We build special vehicles for police and army bomb disposal teams. They need a wheeled, remotely driven robot with an arm, so that people stay back while it inspects, X-rays, moves and disrupts suspect objects.

1. Twenty robots a year.
2. Lift 30 kg at full reach, at least 2.1 m ahead of the vehicle's middle. On level ground it must also lift 60 kg at 1.3 m ahead and 20 kg at 1.4 m to either side without tipping.
3. Work from the ground up to 1.6 m, and grip objects up to 250 mm across.
4. Carry the teams' X-ray kit: a source of 5.5 kg, about 415 x 105 x 175 mm, with a carrying handle 25 mm wide; and two imaging cassettes, each 418 x 184 x 30 mm and 0.95 kg. Source and cassettes stand on opposite sides of an object up to 800 mm wide, and must turn to suit one that lies askew.
5. Fire six disruptors separately, with 3 A through a 2 ohm initiator. No single fault may make a line live.
6. Without the X-ray kit, pass an 800 mm doorway and fit a van's load space 2.5 m long and 1.7 m high.
7. At most 300 kg with the kit, for the van's ramp.
8. Drive at 4 km/h on the level, climb 35 degrees, clear the ground by 110 mm, and cross rubble that lifts one wheel 120 mm above its opposite.
9. Show the operator the way ahead, the object in the grip and an overview.
10. After a lost link, power failure or emergency stop, stand still and keep hold of the load.
11. Two hours' work per charge, from the teams' 24 V, 15 A chargers. Outdoors in rain and mud, IP55.
12. Our shop cuts, folds, welds and machines metal. It makes no mouldings or castings, and its mill takes 1,270 mm at most.

The designer's answer:

**What the numbers ask for**

1. **Driving.** I size the drive for the full 300 kg. On 35 degrees the slope pulls with 300 × 9.81 × sin 35° = 1.69 kN. At a tyre radius of 205 mm that is 346 N·m in all.

2. **Lifting.** With 30 kg held 2.02 m beyond the elbow, the load alone asks 30 × 9.81 × 2.02 = 595 N·m there. The arm's own weight brings it to an estimated 1 kN·m.

**Staying mobile beside a bomb**

3. **Six driven wheels, skid-steered.** Four wheels would each need 346 / 4 = 87 N·m, more than the 75 N·m that a 500 W, 90 mm gearmotor gives continuously. Six need 58 N·m each. Tracks would grip well, but one thrown track strands the robot, while a lost wheel drive leaves five. Turning on the spot at friction 0.7 and even load can ask no more than 0.7 × 491 × 0.205 = 70 N·m of a wheel before it slips. Nose down on a steep slope the front wheels carry most, an estimated 126 N·m, which is within the 150 N·m peak; the controllers allow more than 75 N·m only briefly.

4. **Wheel load stays out of the gearbox.** Each hub shaft runs in two 6205 bearings 41 mm apart. If two wheels carry 330 kg, each takes 1.62 kN. Without side load the outer bearing then sees 1.62 × 96 / 41 = 3.8 kN, against a static rating of 7.8 kN. Turning on six wheels, with 491 N down and 343 N sideways on each, it sees (491 × 96 + 343 × 205) / 41 = 2.9 kN. Sliding sideways on only two wheels would overload it, at 9.5 kN. This stays open until the outer seat takes a bearing rated above that.

5. **End axles that roll, and lock.** Rigid axles would lift wheels off rubble. Front and rear boxes therefore roll ±15 degrees, which gives 595 × sin 15° = 154 mm between opposite wheels. Left free, they would leave only the middle pair to resist sideways tipping. A hydraulic strut locks each axle whenever its coil is off. It holds 20 kN on a 50 mm lever, or 1,000 N·m, against an estimated 750 N·m. The middle axle is fixed and unsprung, so a wheel can still lift on a crest.

**An arm that reaches far and travels short**

6. **Lower arm leaning back.** A single 1,400 mm boom hinged at the turret would put the claw tip 2,053 mm ahead and make the robot 2,778 mm long. I put a 660 mm lower arm under the boom. Stowed, it leans back and carries the elbow 520 mm aft, so the length is 2,240 mm. Swung forward, it brings the grip to 406 + 1,400 + 623 = 2,429 mm.

7. **Hydraulic cylinders for shoulder, elbow, wrist and claw.** An electric elbow of 2 kN·m would need a further 27:1 stage behind a wheel gearmotor, out on the arm. A 50 mm cylinder at 120 bar pushes 23.6 kN. Its lever is about 100 mm at the elbow's lowest stop, which gives 2.4 kN·m, and 268 mm at full reach. Taken as a plain 25 mm rod over its full 752 mm, it buckles at 69 kN. The shoulder cylinder pulls 17.7 kN on 97 mm with the arm right forward, 1.7 kN·m against an estimated 0.9. Load-holding valves act as brakes.

8. **Upper arm of 76.2 mm square tube, 4.76 mm wall, in 6061-T6.** Bending is greatest at the lift lugs, an estimated 0.8 kN·m with 30 kg, and 1.3 with 60 kg as far out. Over a section modulus of 30.5 cm³ the latter is 43 MPa, against a yield of about 115 MPa beside the welds; their fatigue is still to be worked out. The tube is joined from two lengths because the mill takes 1,270 mm. The lower arm is two S355 box tubes with a welded brace; the cylinder works between them.

9. **Oil stays on the turret.** Pump, tank and valves slew with the arm, so only current and signals cross the slewing axis, through a slip ring. The slew drive gives 95 × 4.5 = 427 N·m before losses. On a 15 degree cross slope the load asks 30 × 9.81 × 2.43 × sin 15° = 185 N·m; the rest serves the arm's weight. The tank draws from mid-floor, so that it doesn't suck air on a slope.

**A grip that turns without end**

10. **Claw.** Two linked jaws open 276 mm. The 32 mm cylinder closes them with 7.8 kN, which gives 7.8 / 2 × 28.5 / 139 = 0.8 kN at each pad. Holding 30 kg then needs a friction of 0.18, and 60 kg needs 0.37, which the pads must still prove on wet and muddy objects.

11. **Roll.** A limited roll could use plain hoses, but they would wind up as the operator lines up the X-ray kit. Oil instead passes a rotary union and two concentric ways in the spindle; signals pass a flat slip ring. The source hangs 0.6 m out and 0.44 m below the roll axis, so on its way round it makes up to 5.5 × 9.81 × 0.74 = 40 N·m. A 25 N·m motor through 3:1 gives 75 N·m before losses.

12. **X-ray frame.** A 25.4 mm aluminium tube frame hangs source and cassettes 923 mm apart. Four M6 screws hold it to the claw, so fitting it takes a hex key.

**Keeping the firing lines dead**

13. Seven pairs of posts serve the disruptors. A pair is live only with the main contactor in, the key turned, and both an arming relay and its own relay closed. At rest each pair is shorted. The board tests for stuck contacts before arming. A 4.7 ohm resistor gives 24 / 6.7 = 3.6 A.

14. **Supply.** 500 W for two hours takes 42 Ah of the two 60 Ah lead-acid batteries. They weigh 38 kg and lie low, which helps against tipping.

**Making twenty a year**

- Hull, covers and tank: mainly 5052 sheet, laser-cut and folded, so no form needs a tool of its own. The hull's seams are welded.
- Deck and turret table: 6061 plate. The table's ring and motor seats are milled after its lugs are welded on, so welding doesn't shift the gear mesh.
- Drive housings, bearing block and claw body: milled 6061; the bearing seats in housings and block are bored.
- Hub shafts, claw spindle and arm pins: 42CrMo4, turned, with running surfaces ground. Gears: 16MnCr5, hobbed and case-hardened.
- Arm eyes: reamed in line after welding.
- Rear wheel weights: S355 round bar, turned; a milled notch leaves room for the tyre's valve.
- Bought: gearmotors, slewing ring, cylinders, valves, power pack, roll locks, slip rings, pan-tilt unit, camera modules, tyres.

**Cables and hoses**

- Motor cables of the end axles pass through the hollow axle pivots.
- Hoses run outside the arm in clamps, with a free loop at each joint. They are easy to replace, but can snag. With a holding valve on the turret, a torn claw hose would cost the jaws their grip. Theirs therefore sits in the rotary union's housing at the wrist, with no hose between it and the claw.

**Assembly and service**

1. Weld the hull; fit pivot bushes and middle drives.
2. Build the axle boxes, pin them in, and fit levers and roll locks.
3. Fit electronics tray, batteries, deck and covers.
4. Fit slip ring, slewing ring, turret table and slew drive.
5. Pin on lower arm, upper arm and cylinders; then power pack, tank and valves.
6. Add camera head, wrist, claw and wheels, the rear ones with their weights; the X-ray frame comes last.

Draw latches free both covers for access to the batteries. With wheel and hub off and its cables freed, a drive unbolts outward as one unit.

**Check against the brief**

1. Twenty a year: not shown; no piece that the shop makes needs a mould or casting, but its hours per robot must be added up.
2. Reach: met, 2.43 m. 30 kg there: the cylinders suffice; tipping is to be tested. The load makes 30 × 1.91 = 57 kg·m about the front wheels, against an estimated 77 from the robot without ballast. That estimate rests on the heavier mass under point 7; at the lighter one, less than a tenth would remain in hand. A quarter must remain, as on cranes that lift on tyres. If the robot alone only just balances the load, that takes (57 / 0.75 − 57) / 1.04 = 18 kg at the rear wheels, 1.04 m behind the front ones. Each rear wheel therefore carries a steel weight of 9.2 kg, inside the tyre's width. Axle loads weighed with the arm out must confirm the balance.
   - 60 kg at 1.3 m: to be tested. At the ends of its travel the wrist's 300 N·m stops at about 40 kg with the claw level; midway its cylinder pushes with 9.7 kN on about 65 mm, which gives twice that. The wrist's moment must be worked out for each pose that lifts 60 kg; where it falls short, the claw must point down or the crank get more lever.
   - 20 kg at 1.4 m sideways: to be tested; the estimate is 1.6 m. The controller must limit moves by tipping moment, and keep a quarter in hand; that software isn't in the model yet.
3. Ground to 1.6 m: met, from the ground (wrist at 470 + 660 − 1,400 × sin 20° = 651 mm, with 653 mm of claw below it) up to 1.89 m. Grip: met, 276 mm.
4. X-ray kit: met, 923 mm between source and cassettes, and 892 mm at the frame camera. The kit rolls with the claw as far as ground and robot leave room, and slews with the turret. The frame is about 1.4 m wide, so it goes on after the doorway.
5. Firing: seven lines, met. 3 A: not shown with nearly flat batteries, where 21 V gives 21 / 6.7 = 3.1 A; line losses and the resistor's tolerance must be worked out, and the resistor made smaller if they leave less than 3 A. Fault safety: to be tested.
6. Doorway: met, 700 mm. Van: met, 2.24 m long and 1.48 m high with the aerial.
7. Mass: to be weighed. The design figure is 258 kg, 18 kg of it in the wheel weights. Adding up the links gives an estimated 289 kg, which leaves only 11 kg below the limit. The 31 kg between the two figures must be traced.
8. Speed: met, 4.3 km/h at rated torque. Clearance: met, 127 mm. Cross-axle travel: met at the front and rear axles, 154 mm; under the fixed middle axle such a step lifts other wheels off the ground, so crossing it is to be tested. The 35 degree climb: to be tested for grip, balance and length of climb. Evenly loaded wheels need 58 N·m each, but the lower ones carry more, and can pass 75 N·m only briefly.
9. Views: grip and overview met, by wrist and head cameras. The way ahead is to be tested. A second pan-tilt unit on the front axle would hide the middle of the ground from the nose camera up to 353 × 426 / 45 = 3.3 m ahead; the brief needs none, so the axle carries none. Over the firing posts the camera sees the ground from 353 × 167 / 57 = 1.0 m on.
10. Safe stop: spring brakes, roll locks and holding valves all act without power; to be tested, also with either claw line open.
11. Two hours: not shown. The 500 W is an estimate, and lead-acid gives less than 60 Ah at this rate; the draw must be added up, set against the maker's two-hour capacity, and tested. Charging: met, through a socket on the tail. IP55: to be tested.
12. Shop limits: met for the metalwork; the longest arm length is 1,238 mm. Circuit boards and hardening go to outside firms.

**Next**

All that is left open above, in the design as in the check, comes before release, these three first:

1. Try the grip with either claw line open.
2. Weigh the axle loads with the arm out, to confirm the forward balance.
3. Check the driving view.

design.py (build123d, millimetres) builds the pieces and their assembly, and ends with product, the parts list, where each made piece names the folder of its shop programs. Part 1 of 6:

FILE: design.py
"""Six-wheeled bomb disposal robot with a hydraulic arm, carrying an X-ray frame.

The robot faces -y and its left is +x. Each piece is built about the origin of its link (a pin's or a shaft's axis).
"""
from contextlib import contextmanager
from functools import cache
from math import acos, atan2, cos, degrees, hypot, pi, radians, sin, sqrt, tan

from build123d import *


# ---------------------------------------------------------------- sizes

# Stock sheet and plate
T15, T19, T23, T3, T5, T6, T8, T10, T13, T16, T19P, INCH = 1.52, 1.9, 2.28, 3.04, 4.76, 6.35, 7.94, 9.53, 12.7, 15.88, 19.05, 25.4
PITCH = {3: 0.5, 4: 0.7, 5: 0.8, 6: 1.0, 8: 1.25, 10: 1.5, 12: 1.75, 16: 2.0}
CLEAR = {3: 3.4, 4: 4.5, 5: 5.5, 6: 6.6, 8: 9.0, 10: 11.0}
RUN, LEAD = 0.06, 0.5  # play of a pin in its reamed hole or bush, taken off the pin; lead-in chamfer
END_PLAY, BUSH_GRIP = 0.8, 0.05  # of a pin between welded lugs; oversize of a wrapped bush
BEARING_SEAT, JOURNAL, SLIDING_JOURNAL = 52.01, 25.01, 24.99  # for a 6205: H7 round the ring that stands, k5 in the one that turns, g5 where a nut clamps it

# Wheels and axles
TYRE_R, TYRE_W, RIM_R, LUGS = 205, 105, 101.6, 16
TRACK, AXLE_PITCH, AXLE_Z, AXLE_ROLL = 595, 520, 205, 15
BOX_X, BOX_Y, BOX_LOW, BOX_TOP = 178, 57, -53, 67
HOUSING_W, HOUSING_H, HOUSING_L, HOUSING_UP = 110, 116, 76, 7
WHEEL_PCD, HUB_FACE = 100, 109
PIVOT_D, PIVOT_BORE, PIVOT_SEAT, PIVOT_L = 50, 26, 56, 59
LOCK_ARM, LOCK_X, LOCK_PIN, LOCK_GRIP = 50, 128, 12, 32

# Hull
HULL_X, HULL_END, HULL_KNEE, NOSE_X, CREASE = 222, 450, 290, 158, 255
FLOOR_Z, WAIST_Z, NOSE_Z, DECK_Z, DECK_X, DECK_Y = 130, 295, 272, 382, 183, 186
SEAL_GAP, SEAL_CORD, SKIRT, COVER_END = 3.6, 5, 28, 174
HOOD_X, HOOD_TIP, HOOD_FRONT, HOOD_FACE, NOSE_EYE = 34, 119, 439, 394, 353
BATTERY, BATTERY_Y, STRAP_Y, TRAY_Z = (260, 168, 172), 274, 262, 266

# Turret
RING_D, RING_H, RING_PCD, RACE_PCD = 340, 34, 312, 258
RACE_D, RING_SEAT, SEAT_PLAY = 285, 2, 0.1  # each race lies in a machined recess
SLEW_MODULE, RING_TEETH, PINION_TEETH, SLEW_BACKLASH, PINION_BEARING = 2.5, 90, 20, 0.15, 138
TABLE_R, TABLE_X = 243, 215
TABLE_Z = DECK_Z + RING_H - 2 * RING_SEAT + INCH
CLEVIS_H, EYE_W, LIFT_Y, RAM_Y = 30, 30, -178, 150
TANK = [(36, 50), (36, -226), (90, -224), (168, -172), (146, 50)]
TANK_H = 151

# Arm
SHOULDER_Z, LOWER_L, UPPER_L = 470, 660, 1400
LOWER_ANGLE, UPPER_ANGLE = 38, 9.5  # the lower arm leans back above level, the upper arm slopes down
LEG_W, LEG_H, LEG_WALL, LEG_R, LEG_X, LEG_KINKS, LEG_BEND, CROSS_PIN = INCH, 44.45, 3, 4, 185, (285, 560), 80, 525
ARM, ARM_R, CHEEK_X, ARM_TAIL = 76.2, 2, 40, 45
LIFT_LUG, ANCHOR, ROCKER_Y, ROCKER_L, LINK_L = (-350, -65), (-720, -66), -1095, 92, 305
CRANK_L, CRANK_LEAD = 75, 20
DUCT, DUCT_TOP, HEAD_Y, HEAD_Z, AERIAL_Y = (-400, -1270), 82, -330, 100, -150

# Wrist and claw
WRIST_TOP, WRIST_L, BLOCK_REAR, ROLL_Z, CLAW_Y = 41, 235, 140, -18, -289
ROLL_MODULE, ROLL_TEETH, MOTOR_TEETH, ROLL_BACKLASH, MOTOR_LEAN = 1.5, 72, 24, 0.1, 32
HUB_KEY, GEAR_KEY, MOTOR_KEY = (6, 13.8), (8, 15.8), (4, 7.8)  # DIN 6885 keyways: width, and depth from the axis
CLAW_H, JAW_LINK, JAW_CRANK, JAW_SHUT, JAW_SWING = 38.1, 140, 34, -8, 66
INNER_PIVOT, OUTER_PIVOT = (46, -147), (72, -122)

# Cameras, pan-tilt unit and X-ray frame
CAMERA_W, CAMERA_H, CAMERA_L, CAMERA_R, CAMERA_BORE = 63.5, 69.85, 95, 4, 48
CAMERA_DEPTH, MODULE_SCREWS = 84, [(s * 17, 0) for s in (1, -1)]
TILT_Z, PLATFORM_Z, PLATFORM_X, PLATFORM_Y = 78, 58, 74, 55
FRAME_X, FRAME_Y, TUBE, TUBE_WALL, TUBE_R = 600, -390, INCH, 3, 1
CASSETTE, CASSETTE_TOP, SOURCE_Z = (30, 418, 184), -152, -434
BOARD, FIRING_BOARD = (92, 64), (144, 92)

GREEN, BLACK, BRIGHT, RUBBER = "#5a6545 paint", "#1d1d20 paint", "stainless steel", "black rubber"
SHEET_ALU, PLATE_ALU, HARD_ALU = "aluminium 5052-H32", "aluminium 6061-T6", "aluminium 7075-T6"
MILD, S355, ALLOY, INOX = "mild steel S235", "structural steel S355", "alloy steel 42CrMo4", "stainless steel 304"
CASE_STEEL = "case-hardening steel 16MnCr5"
LEFT, RIGHT, FORE, AFT, UP, DOWN = (1, 0, 0), (-1, 0, 0), (0, -1, 0), (0, 1, 0), (0, 0, 1), (0, 0, -1)
BOTH, CUT = (1, -1), Mode.SUBTRACT

# ---------------------------------------------------------------- features


def level(z):
    """Plane at a height: sketch in (x, y), extrude upward."""
    return Plane.XY.offset(z)


def side(x):
    """Plane across the robot: sketch in (y, z), extrude toward +x."""
    return Plane.YZ.offset(x)


def front(y):
    """Plane along the robot: sketch in (x, z), extrude toward -y."""
    return Plane.XZ.offset(-y)


def polar(r, angle, centre=(0, 0)):
    return centre[0] + r * cos(radians(angle)), centre[1] + r * sin(radians(angle))


def ring_of(d, count, first=0):
    return [polar(d / 2, first + 360 * k / count) for k in range(count)]


def corners(u, v, centre=(0, 0)):
    return [(centre[0] + a * u, centre[1] + b * v) for a, b in ((1, 1), (-1, 1), (-1, -1), (1, -1))]


def symmetric(half):
    """A half outline and its mirror image about the second axis."""
    return [*half, *((-p[0], *p[1:]) for p in reversed(half))]


def upright(plane, face):
    return plane * (face if face.normal_at().Z > 0 else -face)


def outline(plane, points):
    """Sketch through corners (u, v), or (u, v, radius) where the corner is round."""
    runs = []
    for before, here, after in zip([points[-1], *points], points, [*points[1:], points[0]]):
        a, p, b = (Vector(q[0], q[1]) for q in (before, here, after))
        if len(here) < 3:
            runs.append([p])
            continue
        u, v, r = (a - p).normalized(), (b - p).normalized(), here[2]
        half = acos(u.dot(v)) / 2
        runs.append([p + u * (r / tan(half)), p + (u + v).normalized() * (r / sin(half) - r), p + v * (r / tan(half))])
    edges = [Edge.make_three_point_arc(*run) for run in runs if len(run) == 3]
    edges += [Edge.make_line(a[-1], b[0]) for a, b in zip(runs, [*runs[1:], runs[0]]) if (a[-1] - b[0]).length > 1e-6]
    return upright(plane, Face(Wire(edges)))


def rect(plane, u0, u1, v0, v1, r=0):
    return outline(plane, [(u, v, r) if r else (u, v) for u, v in ((u0, v0), (u1, v0), (u1, v1), (u0, v1))])


def disc(plane, d, centre=(0, 0)):
    return upright(plane, Face(Wire.make_circle(d / 2, Plane(centre))))


def belt(plane, *eyes):
    """Sketch round circles (u, v, radius), taken anticlockwise and joined by tangents."""
    ways = [degrees(atan2(b[1] - a[1], b[0] - a[0]) - acos((a[2] - b[2]) / hypot(b[0] - a[0], b[1] - a[1]))) for a, b in zip(eyes, [*eyes[1:], eyes[0]])]
    edges = []
    for eye, after, start, end in zip(eyes, [*eyes[1:], eyes[0]], [ways[-1], *ways], ways):
        edges.append(Edge.make_three_point_arc(*(polar(eye[2], start + (end - start) % 360 * f, eye) for f in (0, 0.5, 1))))
        edges.append(Edge.make_line(polar(eye[2], end, eye), polar(after[2], end, after)))
    return upright(plane, Face(Wire(edges)))


def hexagon(plane, across):
    return outline(plane, ring_of(across / cos(pi / 6), 6))


def turned(*profile):
    """Half section (diameter, z), to be revolved about z."""
    return outline(Plane.XZ, [(p[0] / 2, *p[1:]) for p in profile])


def teeth(plane, module, count, backlash, tip=1.0, root=1.25):
    """Sketch of a spur gear with 20 degree involute flanks; one tooth lies on the first axis."""
    pitch = module * count / 2
    base, low, high = pitch * cos(radians(20)), pitch - root * module, pitch + tip * module
    involute = lambda r: tan(acos(min(base / r, 1))) - acos(min(base / r, 1))
    half = lambda r: degrees((pi * module / 2 - backlash) / (2 * pitch) + involute(pitch) - involute(r))
    foot, edges = max(base, low), []
    for k in range(count):
        mid = 360 * k / count
        for s in BOTH:
            edges.append(Edge.make_three_point_arc(*(polar(r, mid + s * half(r)) for r in (foot, (foot + high) / 2, high))))
            if foot > low:
                edges.append(Edge.make_line(polar(low, mid + s * half(foot)), polar(foot, mid + s * half(foot))))
        edges.append(Edge.make_three_point_arc(*(polar(high, mid + s * half(high)) for s in (-1, 0, 1))))
        edges.append(Edge.make_three_point_arc(*(polar(low, mid + a) for a in (half(foot), 180 / count, 360 / count - half(foot)))))
    return upright(plane, Face(Wire(edges)))


def spots(plane, points):
    """Places of holes and screws on a face; their z points out of it."""
    return [plane.location * Pos(p[0], p[1]) for p in points]


def facing(way, *points):
    return [Plane(p, z_dir=way).location for p in points]


def shifted(places, z):
    return [p * Pos(0, 0, z) for p in places]


def drill(places, d, depth):
    with Locations(*places):
        Cylinder(d / 2, depth, align=(Align.CENTER, Align.CENTER, Align.MAX), mode=CUT)


def pointed(places, d, depth):
    """Blind hole, with the drill's point."""
    drill(places, d, depth)
    with Locations(*shifted(places, -depth)):
        Cone(0, d / 2, 0.3 * d, align=(Align.CENTER, Align.CENTER, Align.MAX), mode=CUT)


def tap(places, m, depth, pitch=None):
    """Blind thread, with the tap drill two pitches deeper. A through thread is a hole at its major diameter."""
    pitch = pitch or PITCH[m]
    drill(places, m, depth)
    drill(places, round(m - pitch + 0.01, 1), depth + 2 * pitch)


def seat(places, d, depth, through=True):
    """Hole for a pin, bush or bearing, with a lead-in at each mouth."""
    drill(places, d, depth)
    with Locations(*places, *(p * Pos(0, 0, -depth) * Rot(180, 0, 0) for p in places if through)):
        Cone(d / 2 - LEAD, d / 2 + LEAD, 2 * LEAD, align=(Align.CENTER, Align.CENTER, Align.MAX), mode=CUT)


def countersink(places, m, depth):
    """Seat of an ISO 10642 screw."""
    drill(places, CLEAR[m], depth)
    with Locations(*places):
        Cone(m / 2, 1.12 * m, 0.62 * m, align=(Align.CENTER, Align.CENTER, Align.MAX), mode=CUT)


def fold(t, r, out, *facets):
    """Folded sheet of thickness t and inner radius r, from the corners of its outer faces. The first faces toward out;
    each other hangs on the first one with which it shares an edge, and further shared edges are seams."""
    rings = [[Vector(p) for p in facet] for facet in facets]
    sides = lambda ring: list(zip(ring, [*ring[1:], ring[0]]))
    normal = lambda ring: sum((a.cross(b) for a, b in sides(ring)), Vector()).normalized()
    near = lambda a, b: (a - b).length < 1e-4
    if normal(rings[0]).dot(Vector(out)) < 0:
        rings[0].reverse()
    back, bends = [[0] * len(ring) for ring in rings], []
    for j, ring in enumerate(rings):
        if any(near(a, c) and near(b, d) for other in rings[:j] for a, b in sides(other) for c, d in sides(ring)):
            ring.reverse()
        shared = [(i, m, n) for i in range(j) for m, (a, b) in enumerate(sides(rings[i])) for n, (c, d) in enumerate(sides(ring)) if near(a, d) and near(b, c)]
        for k, (i, m, n) in enumerate(shared):
            a, b = sides(rings[i])[m]
            angle, convex = acos(normal(rings[i]).dot(normal(ring))), normal(rings[i]).cross(normal(ring)).dot(b - a) > 0
            back[i][m] = back[j][n] = t * tan(angle / 2) + 0.1 if k else (r + t * convex) * tan(angle / 2)
            if not k:
                bends.append((i, m, j, n, convex))
    flats = []
    for ring, setback in zip(rings, back):
        n = normal(ring)
        inward = [n.cross(b - a).normalized() for a, b in sides(ring)]
        flats.append([p + (inward[k].cross(n) * setback[k - 1] - inward[k - 1].cross(n) * setback[k]) / inward[k - 1].cross(inward[k]).dot(n) for k, p in enumerate(ring)])
        extrude(Face(Wire.make_polygon(flats[-1])), t, dir=-n)
    for i, m, j, n, convex in bends:
        (a, b), (d, c), u, v = sides(flats[i])[m], sides(flats[j])[n], normal(rings[i]), normal(rings[j])
        along = (b - a).normalized()
        start, end = max(0, (c - a).dot(along)), min((b - a).length, (d - a).dot(along))
        centre, sign = a + along * start + u * (-r - t if convex else r), 1 if convex else -1
        inner, outer = ([centre + w * (sign * radius) for w in (u, (u + v).normalized(), v)] for radius in (r, r + t))
        rim = [Edge.make_three_point_arc(*inner), Edge.make_three_point_arc(*outer), Edge.make_line(inner[0], outer[0]), Edge.make_line(inner[2], outer[2])]
        extrude(Face(Wire(rim)), end - start, dir=along)


def cord(way, across):
    """Sponge cord from corner to corner."""
    for a, b in zip(way, way[1:]):
        extrude(hexagon(Plane(a - (b - a).normalized(), z_dir=b - a), across), (b - a).length + 2)


def plane_of(a, b, c, out):
    n = (Vector(b) - Vector(a)).cross(Vector(c) - Vector(a))
    return Plane(a, x_dir=Vector(b) - Vector(a), z_dir=n if n.dot(Vector(out)) > 0 else -n)


def meet(a, b, c):
    """The point that three planes share."""
    u, v, w = a.z_dir, b.z_dir, c.z_dir
    return (v.cross(w) * u.dot(a.origin) + w.cross(u) * v.dot(b.origin) + u.cross(v) * w.dot(c.origin)) / u.dot(v.cross(w))


def other_side(p):
    return Vector(-Vector(p).X, Vector(p).Y, Vector(p).Z)


def inset(points, by):
    """An anticlockwise outline with each side moved inward."""
    out = []
    for a, p, b in zip([points[-1], *points], points, [*points[1:], points[0]]):
        u, v = (Vector(p) - Vector(a)).normalized(), (Vector(b) - Vector(p)).normalized()
        q = Vector(p) + Vector(-u.Y - v.Y, u.X + v.X) * (by / (1 + u.dot(v)))
        out.append((q.X, q.Y))
    return out


def point(place, p=(0, 0, 0)):
    return tuple((place * Pos(*p)).position)


def direction(place, way):
    return tuple((place * Pos(*way)).position - place.position)


# ---------------------------------------------------------------- list of pieces

PIECES, SHAPES = {}, {}


def listed(name, entry):
    def enter(make):
        PIECES[name], SHAPES[name] = entry, cache(make)
        return make
    return enter


def made(name, material, finish, **more):
    return listed(name, {"folder": name.lower().replace(" ", "_").replace("-", "_"), "material": material, "finish": finish, **more})


def bought(name, what, finish, grams, **more):
    return listed(name, {"bought": what, "finish": finish, "grams": grams, **more})


def threads(places, m, depth, pitch=None, male=False):
    return [{"male": male, "d": m, "pitch": pitch or PITCH[m], "from": point(p), "to": point(p, (0, 0, -depth))} for p in places]


def stud(m, length, pitch=None):
    return threads([Pos()], m, length, pitch, male=True)


# ---------------------------------------------------------------- standard parts

KEYS = {3: 2.5, 4: 3, 5: 4, 6: 5, 8: 6, 10: 8}
SCREWS = {"Cap screw": "ISO4762", "Button screw": "ISO7380", "Countersunk screw": "ISO10642", "Bolt": "ISO4017", "Set screw": "ISO4026"}


def make_screw(kind, m, length):
    lead = min(0.12 * m, 0.6)
    shank = [(0, -length), (m - 2 * lead, -length), (m, lead - length)]
    with BuildPart() as p:
        if kind == "Cap screw":
            head = {3: 5.5, 4: 7, 5: 8.5, 6: 10, 8: 13}[m]
            revolve(turned(*shank, (m, 0), (head, 0), (head, 0.9 * m), (0.9 * head, m), (0, m)))
            extrude(hexagon(level(0.45 * m), KEYS[m]), m, mode=CUT)
        elif kind == "Button screw":
            head = {3: 5.7, 4: 7.6, 5: 9.5, 6: 10.5}[m]
            revolve(turned(*shank, (m, 0), (head, 0), (head, 0.08 * m), (0.72 * head, 0.55 * m, 0.45 * m), (0, 0.55 * m)))
            extrude(hexagon(level(0.2 * m), KEYS[m] * 0.8), m, mode=CUT)
        elif kind == "Countersunk screw":
            revolve(turned(*shank, (m, -0.62 * m), (2.24 * m, 0), (0, 0)))
            extrude(hexagon(level(-0.44 * m), KEYS[m] * 0.8), m, mode=CUT)
        elif kind == "Bolt":
            revolve(turned(*shank, (m, 0), (0, 0)))
            extrude(hexagon(level(0), {6: 10, 8: 13, 10: 16}[m]), {6: 4, 8: 5.3, 10: 6.4}[m])
        else:
            revolve(turned(*shank, (m, 0), (0, 0)))
            extrude(hexagon(level(-0.65 * m), m / 2), m, mode=CUT)
    return p.part


def make_ring(bore, outside, length):
    with BuildPart() as p:
        revolve(turned((bore, 0), (outside, 0), (outside, length), (bore, length)))
    return p.part


def make_flanged_bush(bore, outside, length, flange, thick):
    """The flange stands on z = 0, the sleeve points to -z."""
    with BuildPart() as p:
        revolve(turned((bore, thick), (flange, thick), (flange, 0), (outside, 0), (outside, thick - length + 0.6), (outside - 0.6, thick - length), (bore, thick - length)))
    return p.part


def make_circlip(groove, outside, thick):
    return make_ring(groove, outside, thick)  # without its gap and eyes


def key_sketch(width, y, start, length):
    return belt(front(y), (0, start + width / 2, width / 2), (0, start + length - width / 2, width / 2))


def make_key(width, height, length):
    """Lies along z from 0, on the floor of its keyway at y = 0."""
    with BuildPart() as p:
        extrude(key_sketch(width, height, 0, length), height)
    return p.part


def keyway(width, floor, start, length):
    extrude(key_sketch(width, floor + 10, start, length), 10, mode=CUT)


def hub_keyway(key, start, length):
    extrude(rect(level(start), 0, key[1], -key[0] / 2, key[0] / 2), length, mode=CUT)


def make_panel_nut(m, across, height=3):
    with BuildPart() as p:
        extrude(hexagon(level(0), across), height)
        drill([Pos(0, 0, height)], m, height)
    return p.part


CLINCH = {3: (4.2, 6.3, 1.5), 4: (5.4, 7.9, 2), 6: (8.7, 11, 4)}  # hole, body, height
RIVET_NUT = {5: (7, 12, 1.2), 6: (9, 14, 3), 8: (11, 17, 5), 10: (13, 21, 7.3)}  # hole, length, grams


def make_clinch_nut(m):
    hole, body, height = CLINCH[m]
    with BuildPart() as p:
        revolve(turned((m, -0.9), (hole, -0.9), (hole, 0), (body, 0), (body, height), (m, height)))
    return p.part


def make_rivet_nut(m):
    """Its head lies flush in the hole's lead-in."""
    hole, length, _ = RIVET_NUT[m]
    with BuildPart() as p:  # without the collar that its neck folds into behind the wall
        revolve(turned((m, -length), (hole - 0.8, -length), (hole, 0.4 - length), (hole, -LEAD), (hole + 2 * LEAD, 0), (m + 1.2, 0), (m + 1.2, m - length), (m, m - length)))
    return p.part


for m in CLINCH:
    listed(f"Clinch nut M{m}", {"bought": f"CLINCH M{m}", "finish": BRIGHT})(lambda m=m: make_clinch_nut(m))
for m, (_, length, grams) in RIVET_NUT.items():
    bought(f"Rivet nut M{m}", f"blind rivet nut M{m}, small countersunk head, stainless", BRIGHT, grams, material="stainless steel", threads=threads([Pos(0, 0, m - length)], m, m))(lambda m=m: make_rivet_nut(m))


def make_dowel(d, length):
    with BuildPart() as p:
        revolve(turned((0, 0), (d - 1.2, 0), (d, 1), (d, length - 1), (d - 1.2, length), (0, length)))
    return p.part


STEEL = {"material": "steel"}
listed("Bearing inner ring", {"bought": "BEARING 6205"})(lambda: make_ring(25, 33.6, 15))
listed("Bearing outer ring", {"bought": "BEARING 6205"})(lambda: make_ring(34.2, 52, 15))
listed("Washer M6", {"bought": "ISO7089 M6", "finish": BRIGHT})(lambda: make_ring(6.4, 12, 1.6))
listed("Washer M16", {"bought": "ISO7089 M16", "finish": BRIGHT})(lambda: make_ring(17, 30, 3))
bought("Sensor magnet", "disc magnet 6 x 2.5, N35H, magnetised across its diameter", "nickel", 0.5, material="NdFeB")(lambda: make_dowel(6, 2.5))
listed("Case dowel", {"bought": "ISO2338 4x16", "finish": BRIGHT})(lambda: make_dowel(4, 16))
listed("Terminal nut", {"bought": "ISO4032 M5", "finish": BRIGHT})(lambda: make_panel_nut(5, 8, 4.7))
bought("Pivot dowel", "hardened dowel pin 10 m6 x 50, stainless C1, ISO 8734", BRIGHT, 30, material="stainless steel 420")(lambda: make_dowel(10, 50))
bought("Link dowel", "hardened dowel pin 10 m6 x 35, stainless C1, ISO 8734", BRIGHT, 21, material="stainless steel 420")(lambda: make_dowel(10, 35))
bought("Bonded seal", "bonded seal M6, 6.7 x 11 x 1, nitrile, 400 bar", "zinc steel", 0.4, **STEEL)(lambda: make_ring(6.7, 11, 1))
bought("Small bonded seal", "bonded seal M4, 4.5 x 7 x 1, nitrile", "zinc steel", 0.2, **STEEL)(lambda: make_ring(4.5, 7, 1))
bought("Shaft seal", "double-lip shaft seal 35 x 47 x 7", RUBBER, 12, material="rubber NBR")(lambda: make_ring(35, 47.2, 7))
bought("Short bush", "flanged composite bush 20 x 23 x 11.5", "bronze", 11, material="bronze")(lambda: make_flanged_bush(20, 23 + BUSH_GRIP, 11.5, 30, 1.5))
bought("Long bush", "flanged composite bush 20 x 23 x 21.5", "bronze", 18, material="bronze")(lambda: make_flanged_bush(20, 23 + BUSH_GRIP, 21.5, 30, 1.5))
bought("Plain bush", "wrapped composite bush 20 x 23 x 12", "bronze", 9, material="bronze")(lambda: make_ring(20, 23 + BUSH_GRIP, 12))
bought("Rocker bush", "flanged composite bush 12 x 14 x 7", "bronze", 3, material="bronze")(lambda: make_flanged_bush(12, 14 + BUSH_GRIP, 7, 20, 1))
bought("Claw bush", "flanged composite bush 10 x 12 x 7", "bronze", 3, material="bronze")(lambda: make_flanged_bush(10.04, 12 + BUSH_GRIP, 7, 18, 1))
bought("Jaw bush", "wrapped composite bush 10 x 12 x 15", "bronze", 4, material="bronze")(lambda: make_ring(10.04, 12 + BUSH_GRIP, 15))
bought("Crank bush", "wrapped composite bush 16 x 18 x 15", "bronze", 6, material="bronze")(lambda: make_ring(16, 18 + BUSH_GRIP, 15))
bought("Fork bush", "wrapped composite bush 16 x 18 x 5.5", "bronze", 2, material="bronze")(lambda: make_ring(16, 18 + BUSH_GRIP, 5.5))
bought("Lever bush", "wrapped composite bush 12 x 14 x 12", "bronze", 4, material="bronze")(lambda: make_ring(12, 14 + BUSH_GRIP, 12))
KEY_L, GEAR_KEY_L = 36, 22
bought("Parallel key 6", f"parallel key DIN 6885 A 6 x 6 x {KEY_L}", "steel", 10, **STEEL)(lambda: make_key(6, 6, KEY_L))
bought("Parallel key 8", f"parallel key DIN 6885 A 8 x 7 x {GEAR_KEY_L}", "steel", 9, **STEEL)(lambda: make_key(8, 7, GEAR_KEY_L))
bought("Panel nut M22", "panel nut M22 x 1.5", "nickel", 5, material="brass", threads=threads([Pos(0, 0, 3)], 22, 3, 1.5))(lambda: make_panel_nut(22, 27))
bought("Panel nut M16", "panel nut M16 x 1", "nickel", 3, material="brass", threads=threads([Pos(0, 0, 3)], 16, 3, 1))(lambda: make_panel_nut(16, 19))
bought("Panel nut M12", "panel nut M12 x 1", "nickel", 1.4, material="brass", threads=threads([Pos(0, 0, 3)], 12, 3, 1))(lambda: make_panel_nut(12, 14))
CIRCLIPS = {12: (11.5, 16, 1), 16: (15.2, 21, 1), 20: (19, 25, 1.2)}  # DIN 471: groove, outside, thickness
for size, clip in CIRCLIPS.items():
    bought(f"Circlip {size}", f"shaft circlip DIN 471 {size} x {clip[2]}", "blackened steel", round((clip[1] ** 2 - clip[0] ** 2) * clip[2] / 170, 1), material="spring steel")(lambda clip=clip: make_circlip(*clip))


def make_lock_nut(m, across, body, height):
    with BuildPart() as p:
        extrude(hexagon(level(0), across), body)
        revolve(turned((0, body), (0.94 * across, body), (0.8 * across, height), (0, height)))
        drill([Pos(0, 0, height)], m, height)
    return p.part


listed("Hub nut", {"bought": "ISO7040 M16", "finish": BRIGHT})(lambda: make_lock_nut(16, 24, 14.8, 19.6))


@listed("Cable gland", {"bought": "GLAND M12", "finish": "black plastic"})
def make_cable_gland():
    with BuildPart() as p:
        revolve(turned((7, -8), (12, -8), (12, 5.5), (16.7, 5.5), (16.7, 16), (12, 22), (7, 22)))
        extrude(hexagon(level(0), 15), 3.5)
        drill([Pos(0, 0, 4)], 7, 4)
    return p.part


def make_grommet(hole, bore, panel, lip):
    """The panel's outer face is z = 0."""
    with BuildPart() as p:  # without the membrane, which is pierced for the cable and seals on it
        revolve(turned((bore, 2), (hole + 4, 2, 0.8), (hole + 4, 0), (hole, 0), (hole, -panel), (lip, -panel), (hole - 0.5, -panel - 2), (bore, -panel - 2)))
    return p.part


GROMMET, WIDE_GROMMET = (14, 10, T23, 15.5), (25, 19, T6, 26.5)  # hole, bore, panel, inner lip
for name, size, grams in (("Grommet", GROMMET, 1.1), ("Wide grommet", WIDE_GROMMET, 4)):
    bought(name, f"snap-in rubber grommet {size[0]} x {size[1]} with membrane, {size[2]:.1f} mm panel", RUBBER, grams, material="rubber CR", flexible=True)(lambda size=size: make_grommet(*size))


def make_star_knob(length, d=28, neck=12):
    with BuildPart() as p:
        revolve(turned((0, -length), (6, -length), (6, 0), (12, 0), (12, neck - 1), (d, neck + 1), (d, neck + 0.32 * d, 2), (0, neck + 0.32 * d)))
        drill(spots(level(neck + d), ring_of(1.18 * d, 6)), 0.32 * d, d + 1)
    return p.part


for name, size in (("Long knob", (40, 28, 12)), ("Short knob", (16, 28, 12))):
    bought(name, f"star knob {size[1]}, M6x{size[0]} stud", "black plastic", 18, threads=stud(6, size[0]))(lambda size=size: make_star_knob(*size))


FERRULE, FITTING_L = 12, 22  # of a DN5 hose


@bought("Hose fitting", "swaged hose fitting DN5, M10 x 1 with sealing ring, 250 bar", "brass", 22, material="brass", threads=stud(10, 8, 1))
def make_hose_fitting():
    with BuildPart() as p:
        revolve(turned((0, -8), (10, -8), (10, 6), (8, 6), (8, 9), (FERRULE, 9), (FERRULE, FITTING_L), (0, FITTING_L)))
        extrude(hexagon(level(0), 14), 6)
        drill([Pos(0, 0, FITTING_L)], 5, FITTING_L + 8)
    return p.part


BANJO_H, BANJO_L, SUCTION_H, SUCTION_L = 8, 26, 12, 36  # the hose's axis over the port's face, and the ferrule's end from the bolt


def make_banjo(m, length, bore, eye, ferrule, axis, tail):
    """Its hose leaves along y."""
    top = 2 * axis + 4
    with BuildPart() as p:
        revolve(turned((0, -length), (m, -length), (m, 0), (eye, 0), (eye, top - 1), (eye - 2, top), (0, top)))
        extrude(disc(front(tail), ferrule, (0, axis)), tail)
        extrude(hexagon(level(top - 4.5), 0.6 * m), 5, mode=CUT)
        drill(facing(DOWN, (0, 0, -length)), bore, length + axis + 0.6 * bore)
        drill(facing(AFT, (0, tail, axis)), bore, tail)
    return p.part


bought("Banjo fitting", "swaged banjo fitting DN5, DIN 7642 eye 17, with M10 x 1 socket-head hollow bolt and two sealing rings, 250 bar", "zinc steel", 42, threads=stud(10, 8, 1), **STEEL)(
    lambda: make_banjo(10, 8, 5, 17, FERRULE, BANJO_H, BANJO_L))
bought("Suction fitting", "swaged banjo fitting DN10, DIN 7642 eye 24, with M16 x 1.5 socket-head hollow bolt and two sealing rings", "zinc steel", 105, threads=stud(16, 12, 1.5), **STEEL)(
    lambda: make_banjo(16, 12, 10, 24, 19, SUCTION_H, SUCTION_L))


@bought("Port plug", "screw plug M10 x 1, sealing", "zinc steel", 4, threads=stud(10, 6, 1), **STEEL)
def make_port_plug():
    return make_screw("Set screw", 10, 6.8)


def make_clevis_pin(d, grip, head=None, height=3, magnet=False, locks=()):
    """Head on z = 0, shank toward -z, with a DIN 471 groove behind the grip. A screw through the head may lock it."""
    groove, _, thick = CIRCLIPS[d]
    head, shank, start = head or d + 8, d - RUN, -grip - END_PLAY
    end = start - thick - 2.6
    with BuildPart() as p:
        revolve(turned((0, height), (head - 2, height), (head, height - 1), (head, 0), (shank, 0), (shank, start), (groove, start), (groove, start - thick - 0.1),
                       (shank, start - thick - 0.1), (shank, end + 0.8), (shank - 1.6, end), (0, end)))
        if magnet:
            pointed(facing(DOWN, (0, 0, end)), 6.1, 3)
        if locks:
            drill(spots(level(height), locks), CLEAR[4], height)
    return p.part


# ---------------------------------------------------------------- wheel drive: z runs outward along the axle from the axle box's end, y is up

DRIVE_SCREWS = corners(43, 47, (0, HOUSING_UP))
MOTOR_SCREWS = ring_of(72, 4, 0)
WHEEL_BOLTS = ring_of(WHEEL_PCD, 4, 45)
MOTOR_D, MOTOR_SEAT, BEARING_Z, CAP_T = 90, 10, (16, 57), 8
GROOVES, GROOVE_Z, GROOVE_W, GROOVE_DEPTH = (0, -10, -20), (16, 60), 4.763, 1.5
SLEEVE_BORE, SLEEVE_Z, SLEEVE_GRIP = 32, (BEARING_Z[1] + 17, 94), 0.04
HUB_KEYS = [(6.5, -26), (7.5, 74.5)]  # floor and start of each keyway in the shaft
HOUSING_PLUG = facing(AFT, (0, HOUSING_UP + HOUSING_H / 2, 15))
# Along its 166 mm: three planetary stages in 62 mm and 2.3 kg, a flat outer-rotor motor of 1.3 N m in 74 mm and 1.3 kg, brake and encoder in 30 mm and 0.55 kg
GEARMOTOR = "brushless planetary gear motor 90 mm, 24 V 500 W, 68:1, 75 N m at 56 rpm and 26 A, 150 N m peak at 52 A, 64 rpm at light load, hollow shaft, with 3 N m spring brake, Hall sensors and encoder"


def housing_block():
    extrude(rect(level(0), -HOUSING_W / 2, HOUSING_W / 2, HOUSING_UP - HOUSING_H / 2, HOUSING_UP + HOUSING_H / 2, 10), HOUSING_L)
    drill([Pos(0, 0, HOUSING_L)], 44, HOUSING_L)
    seat([Pos(0, 0, HOUSING_L)], BEARING_SEAT, HOUSING_L - BEARING_Z[0], through=False)
    seat(facing(DOWN, (0, 0, 0)), MOTOR_D + 0.1, MOTOR_SEAT, through=False)
    drill(spots(level(HOUSING_L), DRIVE_SCREWS), CLEAR[8], HOUSING_L)
    drill(spots(level(HOUSING_L), MOTOR_SCREWS), 6.8, HOUSING_L)


@made("Drive housing", PLATE_ALU, BLACK)
def make_drive_housing():
    with BuildPart() as p:
        housing_block()
        for x in (HOUSING_W / 2 - GROOVE_DEPTH, -HOUSING_W / 2):
            for y in GROOVES:
                extrude(belt(side(x), *((y, z, GROOVE_W / 2) for z in GROOVE_Z)), GROOVE_DEPTH, mode=CUT)
        tap(HOUSING_PLUG, 5, 9)
    return p.part


@made("Middle housing", PLATE_ALU, BLACK)
def make_middle_housing():
    """Smooth all round, as the land of the hull's collar"""
    with BuildPart() as p:
        housing_block()
    return p.part


@bought("Housing plug", "threaded blanking plug M5", "red plastic", 0.3, material="PA6", threads=stud(5, 6))
def make_housing_plug():
    with BuildPart() as p:
        revolve(turned((0, -6), (5, -6), (5, 0), (8, 0), (8, 3, 1.5), (0, 3)))
    return p.part


@made("Seal cap", PLATE_ALU, BLACK)
def make_seal_cap():
    """Its spigot holds the outer bearing in."""
    with BuildPart() as p:
        revolve(turned((42, -3.8), (50.9, -3.8), (51.9, -3.3), (51.9, 0), (86, 0), (86, CAP_T - 1), (84, CAP_T), (48, CAP_T), (47, CAP_T - 0.5), (47, 1), (42, 1)))
        drill(spots(level(CAP_T), MOTOR_SCREWS), CLEAR[6], CAP_T)
    return p.part


@made("Hub shaft", ALLOY, "blackened steel")
def make_hub_shaft():
    inner, outer = BEARING_Z
    with BuildPart() as p:
        revolve(turned((0, -29), (18.4, -29), (19.97, -28.2), (19.97, 13), (24, 13), (JOURNAL, 13.5), (JOURNAL, inner + 15), (31, inner + 15), (31, outer), (JOURNAL, outer),
                       (JOURNAL, outer + 14), (24, outer + 14.5), (21.97, outer + 14.5), (21.97, 111.5), (21, 112), (13, 112), (13, 116), (16, 116), (16, 136.5), (13, 138), (0, 138)))
        for floor, start in HUB_KEYS:
            keyway(HUB_KEY[0], floor, start, KEY_L)
    return p.part


@made("Wheel hub", HARD_ALU, "aluminium")
def make_wheel_hub():
    """Wheel face: four M10 on a 100 circle, pilot 60. The nose bears on the outer bearing and carries the seal's sleeve."""
    nose, d, back = BEARING_Z[1] + 15, SLEEVE_BORE + SLEEVE_GRIP, SLEEVE_Z[1]
    with BuildPart() as p:
        revolve(turned((23, nose), (d - 0.6, nose), (d, nose + 1), (d, back), (122, back), (124, back + 1), (124, HUB_FACE - 1), (122, HUB_FACE), (59.9, HUB_FACE), (59.9, 113), (58, 114), (23, 114), (22, 113.5), (22, nose + 0.5)))
        hub_keyway(HUB_KEY, nose, 50)
        drill(spots(level(HUB_FACE), WHEEL_BOLTS), 10, 15)
    return p.part


@made("Seal sleeve", "stainless steel 420", BRIGHT)
def make_seal_sleeve():
    """The lips' land: hardened to 50 HRC and plunge-ground, pressed on the hub with sealant"""
    start, end = SLEEVE_Z
    with BuildPart() as p:
        revolve(turned((SLEEVE_BORE, start), (34, start), (35, start + 2), (35, end), (SLEEVE_BORE + 1, end), (SLEEVE_BORE, end - LEAD)))
    return p.part


@bought("Wheel motor", GEARMOTOR, "black paint", 4000, threads=threads(spots(level(MOTOR_SEAT), MOTOR_SCREWS), 6, 19))
def make_wheel_motor():
    with BuildPart() as p:
        revolve(turned((30.4, MOTOR_SEAT), (MOTOR_D - 2, MOTOR_SEAT), (MOTOR_D, MOTOR_SEAT - 1), (MOTOR_D, -52), (88, -52), (88, -126), (76, -126), (76, -148), (50, -148), (50, -156), (0, -156), (0, -37.2), (30.4, -37.2)))
        drill(spots(level(MOTOR_SEAT), MOTOR_SCREWS), 6, 19)
    return p.part


@bought("Wheel motor output", GEARMOTOR, "steel", 150)
def make_wheel_motor_output():
    with BuildPart() as p:
        revolve(turned((0, -37), (30, -37), (30, 13), (20, 13), (20, -31), (0, -31)))
        extrude(rect(level(-31), -3, 3, 0, 12.8), 44, mode=CUT)
    return p.part


WHEEL = "tractor-tread wheel 4.00-8 with tube, on a pressed steel rim, 4 holes on PCD 100"
RIM_DISC = HUB_FACE + BOX_X - TRACK / 2


@bought("Tyre", WHEEL, "#39393a rubber", 2900, material="rubber NR")
def make_tyre():
    """Turns about z. On top, the chevrons point to -x."""
    bead, half = 2 * RIM_R, TYRE_W / 2
    section = lambda rows: turned(*rows, *((r[0], -r[1], *r[2:]) for r in reversed(rows) if r[1]))
    with BuildPart() as p:
        for k in range(2 * LUGS):
            s, lug = BOTH[k % 2], Plane(Rot(0, 0, 180 * k / LUGS) * front(TYRE_R + 2).location)
            extrude(outline(lug, [(-38, -6 * s), (-25, -8 * s), (-2, 18 * s), (30, 56 * s), (13, 56 * s), (-16, 22 * s)]), 44)
        revolve(section([(300, half), (2 * TYRE_R - 12, half - 1, 4), (2 * TYRE_R + 4, 0, 165)]), mode=Mode.INTERSECT)
        revolve(section([(bead, 32), (228, 32), (270, half - 1.5, 30), (362, half - 2.5, 22), (2 * TYRE_R - 28, 0, 110)]))
        revolve(section([(bead - 2, 23), (232, 23), (274, half - 8, 22), (350, half - 9, 16), (2 * TYRE_R - 41, 0, 100)]), mode=CUT)
    return p.part


@bought("Rim", WHEEL, "#c9ccd0 paint", 1400, **STEEL)
def make_rim():
    """With the tube's valve and its cap."""
    bead = 2 * RIM_R
    half = [(182, 12), (bead, 20), (bead, 32), (226, 32), (226, 38), (222, 38), (222, 34), (bead - 4, 34), (bead - 4, 21), (178, 13)]
    with BuildPart() as p:
        revolve(turned(*half, *((d, -z) for d, z in reversed(half))))
        extrude(disc(level(RIM_DISC), 179), 3)
        drill([Pos(0, 0, RIM_DISC + 3)], 60, 3)
        drill(spots(level(RIM_DISC + 3), WHEEL_BOLTS), CLEAR[10], 3)
        valve = Plane((0, 94.5, 17), z_dir=(0, -1, 1.2))
        for d, start, length in ((11, 0, 10), (7, 10, 12), (9, 22, 9)):
            extrude(disc(valve.offset(start), d), length)
    return p.part


WEIGHT_H = 53


@made("Wheel weight", S355, BLACK)
def make_wheel_weight():
    """Ballast in a rear rim's hollow, no wider than the tyre; its notch leaves room for the tube's valve."""
    with BuildPart() as p:
        revolve(turned((61, 0), (174, 0), (174, 30), (194, 30), (194, WEIGHT_H - 1), (192, WEIGHT_H), (61, WEIGHT_H)))
        drill(spots(level(WEIGHT_H), WHEEL_BOLTS), CLEAR[10], WEIGHT_H)
        extrude(rect(level(0), -13, 13, 60, 100), WEIGHT_H, mode=CUT)
    return p.part


# ---------------------------------------------------------------- axle box: origin amid the axle, the outer face toward -y

BOX_IN = BOX_X - T10
LUG_EYE, TOP_LUGS, LOW_LUGS, LOOP_X = (-51, BOX_TOP + 13), (120, 165), 22, 128
PIVOT_START = BOX_Y + 1
PIVOT_END = PIVOT_START + PIVOT_L + 6.4
LEVER_SCREWS, LEVER_R, DOG_W, DOG_H, DOG_PLAY = ring_of(38, 4, 45), 32, T13, 6, 0.08
POST_PLATE_SCREWS, APRON_SCREWS, POST_PLATE_T = [(s * 44, -36) for s in BOTH], [(s * 42, BOX_TOP - 11.5) for s in BOTH], 5
POSTS, POST_L, POST_HOLE = [(x, -36) for x in (-27, -9, 9, 27)], 25, 12
HATCH_AT, SLOT_Z = (-88, -14), (-2, 42)
HATCH_SCREWS = [(HATCH_AT[0] + s * 21, HATCH_AT[1]) for s in BOTH]
SLOT_SCREWS = [(0, z) for z in SLOT_Z]
AXLE_WAY = Pos(70, -22, BOX_TOP)
LOOP_PATH, LOOP_BEND = [(-30, 0), (-30, -52), (30, -52), (30, 0)], 12


@made("Axle channel", MILD, GREEN)
def make_axle_channel():
    rear = BOX_Y - T8
    edge = lambda y, z: [(-BOX_IN, y, z), (BOX_IN, y, z)]
    with BuildPart() as p:
        fold(T3, 4, FORE, edge(-BOX_Y, BOX_LOW) + edge(-BOX_Y, BOX_TOP)[::-1], *(edge(-BOX_Y, z) + edge(rear, z)[::-1] for z in (BOX_TOP, BOX_LOW)))
        drill(spots(level(BOX_TOP), POST_PLATE_SCREWS + HATCH_SCREWS) + spots(front(-BOX_Y), SLOT_SCREWS + APRON_SCREWS), 3, T3)
        drill(spots(level(BOX_TOP), [HATCH_AT]), 26, T3)
        extrude(rect(level(BOX_TOP - T3), POSTS[0][0] - 11, POSTS[-1][0] + 11, POSTS[0][1] - 9.5, POSTS[0][1] + 10.5, 4), T3, mode=CUT)
        drill([AXLE_WAY], GROMMET[0], T3)
    return p.part


@made("Axle back", S355, GREEN)
def make_axle_back():
    with BuildPart() as p:
        extrude(rect(front(BOX_Y), -BOX_IN, BOX_IN, BOX_LOW, BOX_TOP), T8)
        extrude(disc(front(BOX_Y), 62.3), T8, mode=CUT)
    return p.part


@made("Axle end", S355, GREEN)
def make_axle_end():
    with BuildPart() as p:
        extrude(outline(side(0), [(-BOX_Y, BOX_LOW, 7), (BOX_Y, BOX_LOW), (BOX_Y, BOX_TOP), (-BOX_Y, BOX_TOP, 7)]), T10)
        extrude(disc(side(0), MOTOR_D + 1), T10, mode=CUT)
        drill(spots(side(T10), DRIVE_SCREWS), 8, T10)
    return p.part


@made("Axle pivot", S355, "steel")
def make_axle_pivot():
    """Hollow, for the motors' cables, and slotted crosswise for the lever's dogs"""
    start, d = BOX_Y - T8 - 3, PIVOT_D - 0.15
    with BuildPart() as p:
        revolve(turned((PIVOT_BORE + 2, start), (61, start), (62, start + 0.5), (62, PIVOT_START), (d, PIVOT_START), (d, PIVOT_END - 1), (d - 1, PIVOT_END), (PIVOT_BORE + 1, PIVOT_END), (PIVOT_BORE, PIVOT_END - 0.5), (PIVOT_BORE, start + 1)))
        for u, v in ((DOG_W / 2, PIVOT_D), (PIVOT_D, DOG_W / 2)):
            extrude(rect(level(PIVOT_END - DOG_H - 0.5), -u, u, -v, v), DOG_H + 0.5, mode=CUT)
        tap(spots(level(PIVOT_END), LEVER_SCREWS), 6, 15)
    return p.part


@made("Pivot bush", "phosphor bronze", "bronze")
def make_pivot_bush():
    return make_flanged_bush(PIVOT_D, PIVOT_SEAT + 0.05, 25, 2 * LEVER_R, 3)


@made("Stop lever", S355, "zinc steel")
def make_stop_lever():
    """Holds the pivot in, and takes the axle's moment, up to 750 N m, by four dogs to the roll lock. The battery lifts out over it"""
    with BuildPart() as p:
        extrude(belt(level(0), (0, 0, LEVER_R), (0, -LOCK_ARM, 13)), T13)
        for k in range(4):
            extrude(rect(Rot(0, 0, 90 * k) * level(T13), PIVOT_BORE / 2 + 0.5, PIVOT_D / 2 - 1.5, DOG_PLAY - DOG_W / 2, DOG_W / 2 - DOG_PLAY, 1), DOG_H)
        drill([Pos(0, 0, T13)], PIVOT_BORE - 2, T13)
        drill(spots(level(T13), LEVER_SCREWS), CLEAR[6], T13)
        seat(spots(level(T13), [(0, -LOCK_ARM)]), LOCK_PIN + 2, T13)
    return p.part


# A roll lock lies along the hull's floor from its anchor to the lever. With its coil on, the axle follows the ground; with it off, the axle
# is fast to the hull. Its z runs from the base pin, x along the pins, y up
ROLL_LOCK = "self-contained hydraulic locking strut 32/14 x 26, holds 20 kN both ways, cushioned ends, normally closed seat valve 24 V 8 W"
LOCK_Y, LOCK_GAP, LOCK_PISTON = PIVOT_END + T13 / 2, T13 + 0.5, 42
LOCK_TRAVEL = [hypot(LOCK_X + LOCK_ARM * sin(radians(a)), LOCK_ARM * (1 - cos(radians(a)))) - LOCK_X for a in (-AXLE_ROLL, AXLE_ROLL)]


@bought("Roll lock barrel", ROLL_LOCK, "black paint", 560, **STEEL)
def make_roll_lock_barrel():
    low, high = LOCK_PISTON + LOCK_TRAVEL[0], LOCK_PISTON + 14 + LOCK_TRAVEL[1]
    with BuildPart() as p:
        extrude(outline(side(-T13 / 2), symmetric([(12, -12, 11.9), (12, 22)])), T13)
        revolve(turned((0, 22), (38, 22), (38, 80), (14.1, 80), (14.1, high), (32.1, high), (32.1, low), (0, low)))
        extrude(rect(front(34), -13, 13, 24, 70, 4), 17)
        drill(spots(side(T13 / 2), [(0, 0)]), LOCK_PIN, T13)
    return p.part


@bought("Roll lock rod", ROLL_LOCK, "chrome", 240, **STEEL)
def make_roll_lock_rod():
    """With its piston and fork."""
    with BuildPart() as p:
        extrude(outline(side(-LOCK_GRIP / 2), symmetric([(12, LOCK_X - 34), (12, LOCK_X + 12, 11.9)])), LOCK_GRIP)
        extrude(rect(level(LOCK_X - 27), -LOCK_GAP / 2, LOCK_GAP / 2, -13, 13), 40, mode=CUT)
        revolve(turned((0, LOCK_PISTON), (32, LOCK_PISTON), (32, LOCK_PISTON + 14), (14, LOCK_PISTON + 14), (14, LOCK_X - 33), (0, LOCK_X - 33)))
        drill(spots(side(LOCK_GRIP / 2), [(0, LOCK_X)]), LOCK_PIN, LOCK_GRIP)
    return p.part


@made("Lock pin", ALLOY, "zinc steel")
def make_lock_pin():
    return make_clevis_pin(LOCK_PIN, LOCK_GRIP, head=18)


@made("Axle lug", S355, GREEN)
def make_axle_lug():
    """Stands on z = 0."""
    with BuildPart() as p:
        extrude(outline(side(-T6 / 2), [(-9, 0), (9, 0), (9, 22, 8.9), (-9, 22, 8.9)]), T6)
        drill(spots(side(T6 / 2), [(0, 13)]), 8.3, T6)
    return p.part


@made("Tow loop", MILD, GREEN)
def make_tow_loop():
    with BuildPart() as p:
        with BuildLine() as rod:
            FilletPolyline(*LOOP_PATH, radius=LOOP_BEND)
        sweep(disc(front(0), T8, LOOP_PATH[0]), rod.wire())
    return p.part


@made("Terminal plate", "acetal (POM)", "black plastic")
def make_terminal_plate():
    """Bent hot over the box's edge."""
    t = POST_PLATE_T
    edge = lambda y, z: [(-50, y, z), (50, y, z)]
    with BuildPart() as p:
        fold(t, 4 + T3, UP, edge(-BOX_Y - t, BOX_TOP + t) + edge(-22, BOX_TOP + t)[::-1], edge(-BOX_Y - t, BOX_TOP + t) + edge(-BOX_Y - t, BOX_TOP - 16.5)[::-1])
        drill(spots(level(BOX_TOP + t), POST_PLATE_SCREWS) + spots(front(-BOX_Y - t), APRON_SCREWS), CLEAR[3], t)
        drill(spots(level(BOX_TOP + t), POSTS), CLEAR[5], t)
    return p.part

@made("Axle hatch", PLATE_ALU, GREEN)
def make_axle_hatch():
    """Blanks the hole for an accessory's socket."""
    with BuildPart() as p:
        extrude(outline(level(0), [(*q, 3) for q in corners(28, 19, HATCH_AT)]), T13)
        drill(spots(level(T13), HATCH_SCREWS), CLEAR[3], T13)
    return p.part


@made("Rubbing strip", INOX, BRIGHT)
def make_rubbing_strip():
    with BuildPart() as p:
        extrude(belt(front(0), *((*q, 8) for q in SLOT_SCREWS)), T15)
        drill(spots(front(-T15), SLOT_SCREWS), CLEAR[3], T15)
    return p.part


def make_terminal():
    with BuildPart() as p:
        revolve(turned((0, -POST_L), (5, -POST_L), (5, 0), (13, 0), (13, 4), (10, 4), (10, 6), (12.5, 6), (11.5, 19, 1.5), (4, 19), (4, 8), (0, 8)))
    return p.part


for colour in ("Red", "Black"):
    bought(f"{colour} terminal", f"insulated firing terminal M5, {colour.lower()}, 15 A", f"{colour.lower()} plastic", 10, threads=stud(5, POST_L))(make_terminal)
BUSH_NECK, BUSH_FLANGE, LUG_T = 2, 5, 0.8


@bought("Terminal bush", f"insulating shoulder bush M5 for a {POST_HOLE} mm hole", "white plastic", 1, material="PA6")
def make_terminal_bush():
    """Keeps stud, nuts and lug 3 mm or more from the metal."""
    return make_flanged_bush(5.2, POST_HOLE - 0.2, BUSH_NECK + BUSH_FLANGE, 16, BUSH_FLANGE)


@bought("Ring lug", "insulated crimp ring lug M5, 1.5 mm2, bent up", "tin", 0.8, material="copper")
def make_ring_lug():
    with BuildPart() as p:
        extrude(belt(level(0), (0, 0, 4.5), (0, 7.5, 2)), LUG_T)
        extrude(disc(level(LUG_T), 3.6, (0, 7.5)), 9)
        drill([Pos(0, 0, LUG_T)], 5.3, LUG_T)
    return p.part


# ---------------------------------------------------------------- hull: built for the nose, the tail is the same turned about z

KNEE, PEAK, SNOUT = Vector(HULL_X, -HULL_KNEE, WAIST_Z), Vector(DECK_X, -CREASE, DECK_Z), Vector(NOSE_X, -HULL_END, NOSE_Z)
CHEEK = plane_of(PEAK, SNOUT, KNEE, LEFT)
FLANK = plane_of(PEAK, KNEE, (HULL_X, 0, WAIST_Z), LEFT)
SLOPE = plane_of(other_side(PEAK), PEAK, SNOUT, UP)
STAND_OFF = SEAL_GAP + T23
COVER_Z, FLOOR_TOP = DECK_Z + STAND_OFF, FLOOR_Z + T5
NOSE = Plane(meet(SLOPE.offset(STAND_OFF), level(COVER_Z), side(0)), x_dir=LEFT, z_dir=SLOPE.z_dir)  # the cover's slope, from its crease
LATCH_START, LATCH_RISE = PEAK + (SNOUT - PEAK).normalized() * 64, 2  # its clinch nuts stand clear of the cover's hem and of the hull's seam
LATCHES = [Plane(m(LATCH_START), x_dir=m(KNEE - LATCH_START).cross(m(CHEEK.z_dir)), z_dir=m(CHEEK.z_dir)).location * Pos(0, -LATCH_RISE, 0) for m in (Vector, other_side)]
KEEPER_SCREWS, ANCHOR_SCREWS = [(s * 13, 15) for s in BOTH], [(s * 13, 46) for s in BOTH]
ENDS = [Rot(0, 0, 0), Rot(0, 0, 180)]
SIDE_LATCHES = [LATCHES[0], ENDS[1] * LATCHES[1]]
DECK_SCREWS = [(x * (BOX_X - T16 / 2), y * v) for x in BOTH for y in BOTH for v in (95, 145)]
PILLARS = corners(140, 120)
PAD_TOP, DECK_T, RIB_Y, ANCHOR_H = FLOOR_TOP + T10, T16, 150, 35
STRAP_SCREWS = [(s * (BATTERY[0] / 2 + 21), -STRAP_Y) for s in BOTH]
BOSS_D, BOSS_L = 76, 32
COLLAR_T, COLLAR_SCREWS = 4, corners(70, 60, (0, HOUSING_UP))
COLLAR_HOLES = spots(side(HULL_X), [(y, AXLE_Z + z) for y, z in COLLAR_SCREWS])
SLIP_RING_D, SLIP_RING_SCREWS = 86, ring_of(102, 3, 90)


def on_each(places, pattern):
    return [a * b for a in places for b in pattern]


@made("Hull floor", SHEET_ALU, GREEN)
def make_hull_floor():
    plan = inset(symmetric([(NOSE_X, -HULL_END), (HULL_X, -HULL_KNEE), (HULL_X, HULL_KNEE), (NOSE_X, HULL_END)]), T3 + 0.05)
    with BuildPart() as p:
        extrude(outline(level(FLOOR_Z), plan), T5)
        drill(spots(level(FLOOR_TOP), PILLARS), CLEAR[6], T5)
    return p.part


@made("Floor pad", SHEET_ALU, GREEN)
def make_floor_pad():
    """Takes a battery strap's bolt, and leaves the floor tight"""
    with BuildPart() as p:
        extrude(rect(level(0), -20, 20, -20, 20, 3), T10)
        drill([Pos(0, 0, T10)], 8, T10)
    return p.part


@made("Hull side", SHEET_ALU, GREEN)
def make_hull_side():
    foot = lambda p: Vector(p.X, p.Y, FLOOR_Z)
    aft = lambda p: Vector(p.X, -p.Y, p.Z)
    tapers = [[m(p) for p in (foot(KNEE), KNEE, SNOUT, foot(SNOUT))] for m in (Vector, aft)]
    cheeks = [[m(p) for p in (KNEE, PEAK, SNOUT)] for m in (Vector, aft)]
    mid = AXLE_Z + HOUSING_UP
    with BuildPart() as p:
        fold(T3, 4, LEFT, [foot(KNEE), KNEE, aft(KNEE), aft(foot(KNEE))], *tapers, *cheeks, [KNEE, PEAK, aft(PEAK), aft(KNEE)])
        extrude(rect(side(HULL_X - T3), -HOUSING_W / 2 - 2, HOUSING_W / 2 + 2, mid - HOUSING_H / 2 - 2, mid + HOUSING_H / 2 + 2, 12), T3, mode=CUT)
        drill(on_each(SIDE_LATCHES, spots(level(0), ANCHOR_SCREWS)) + COLLAR_HOLES, CLINCH[4][0], T3)
    return p.part


@made("Hull end", SHEET_ALU, GREEN)
def make_hull_end():
    with BuildPart() as p:
        extrude(outline(front(T16 - HULL_END), symmetric([(NOSE_X - 2.9, FLOOR_TOP), (NOSE_X - 2.9, NOSE_Z - 8), (NOSE_X - 8, NOSE_Z)])), T16)
        extrude(disc(front(T16 - HULL_END), BOSS_D + 0.4, (0, AXLE_Z)), T16, mode=CUT)
    return p.part


@made("Pivot boss", PLATE_ALU, GREEN)
def make_pivot_boss():
    with BuildPart() as p:
        revolve(turned((PIVOT_SEAT + 1, 0), (BOSS_D - 1, 0), (BOSS_D, 0.5), (BOSS_D, BOSS_L), (2 * LEVER_R + 1, BOSS_L + 6), (2 * LEVER_R + 1, PIVOT_L - 0.5), (2 * LEVER_R, PIVOT_L),
                       (PIVOT_SEAT + 1, PIVOT_L), (PIVOT_SEAT, PIVOT_L - 0.5), (PIVOT_SEAT, 0.5)))
    return p.part
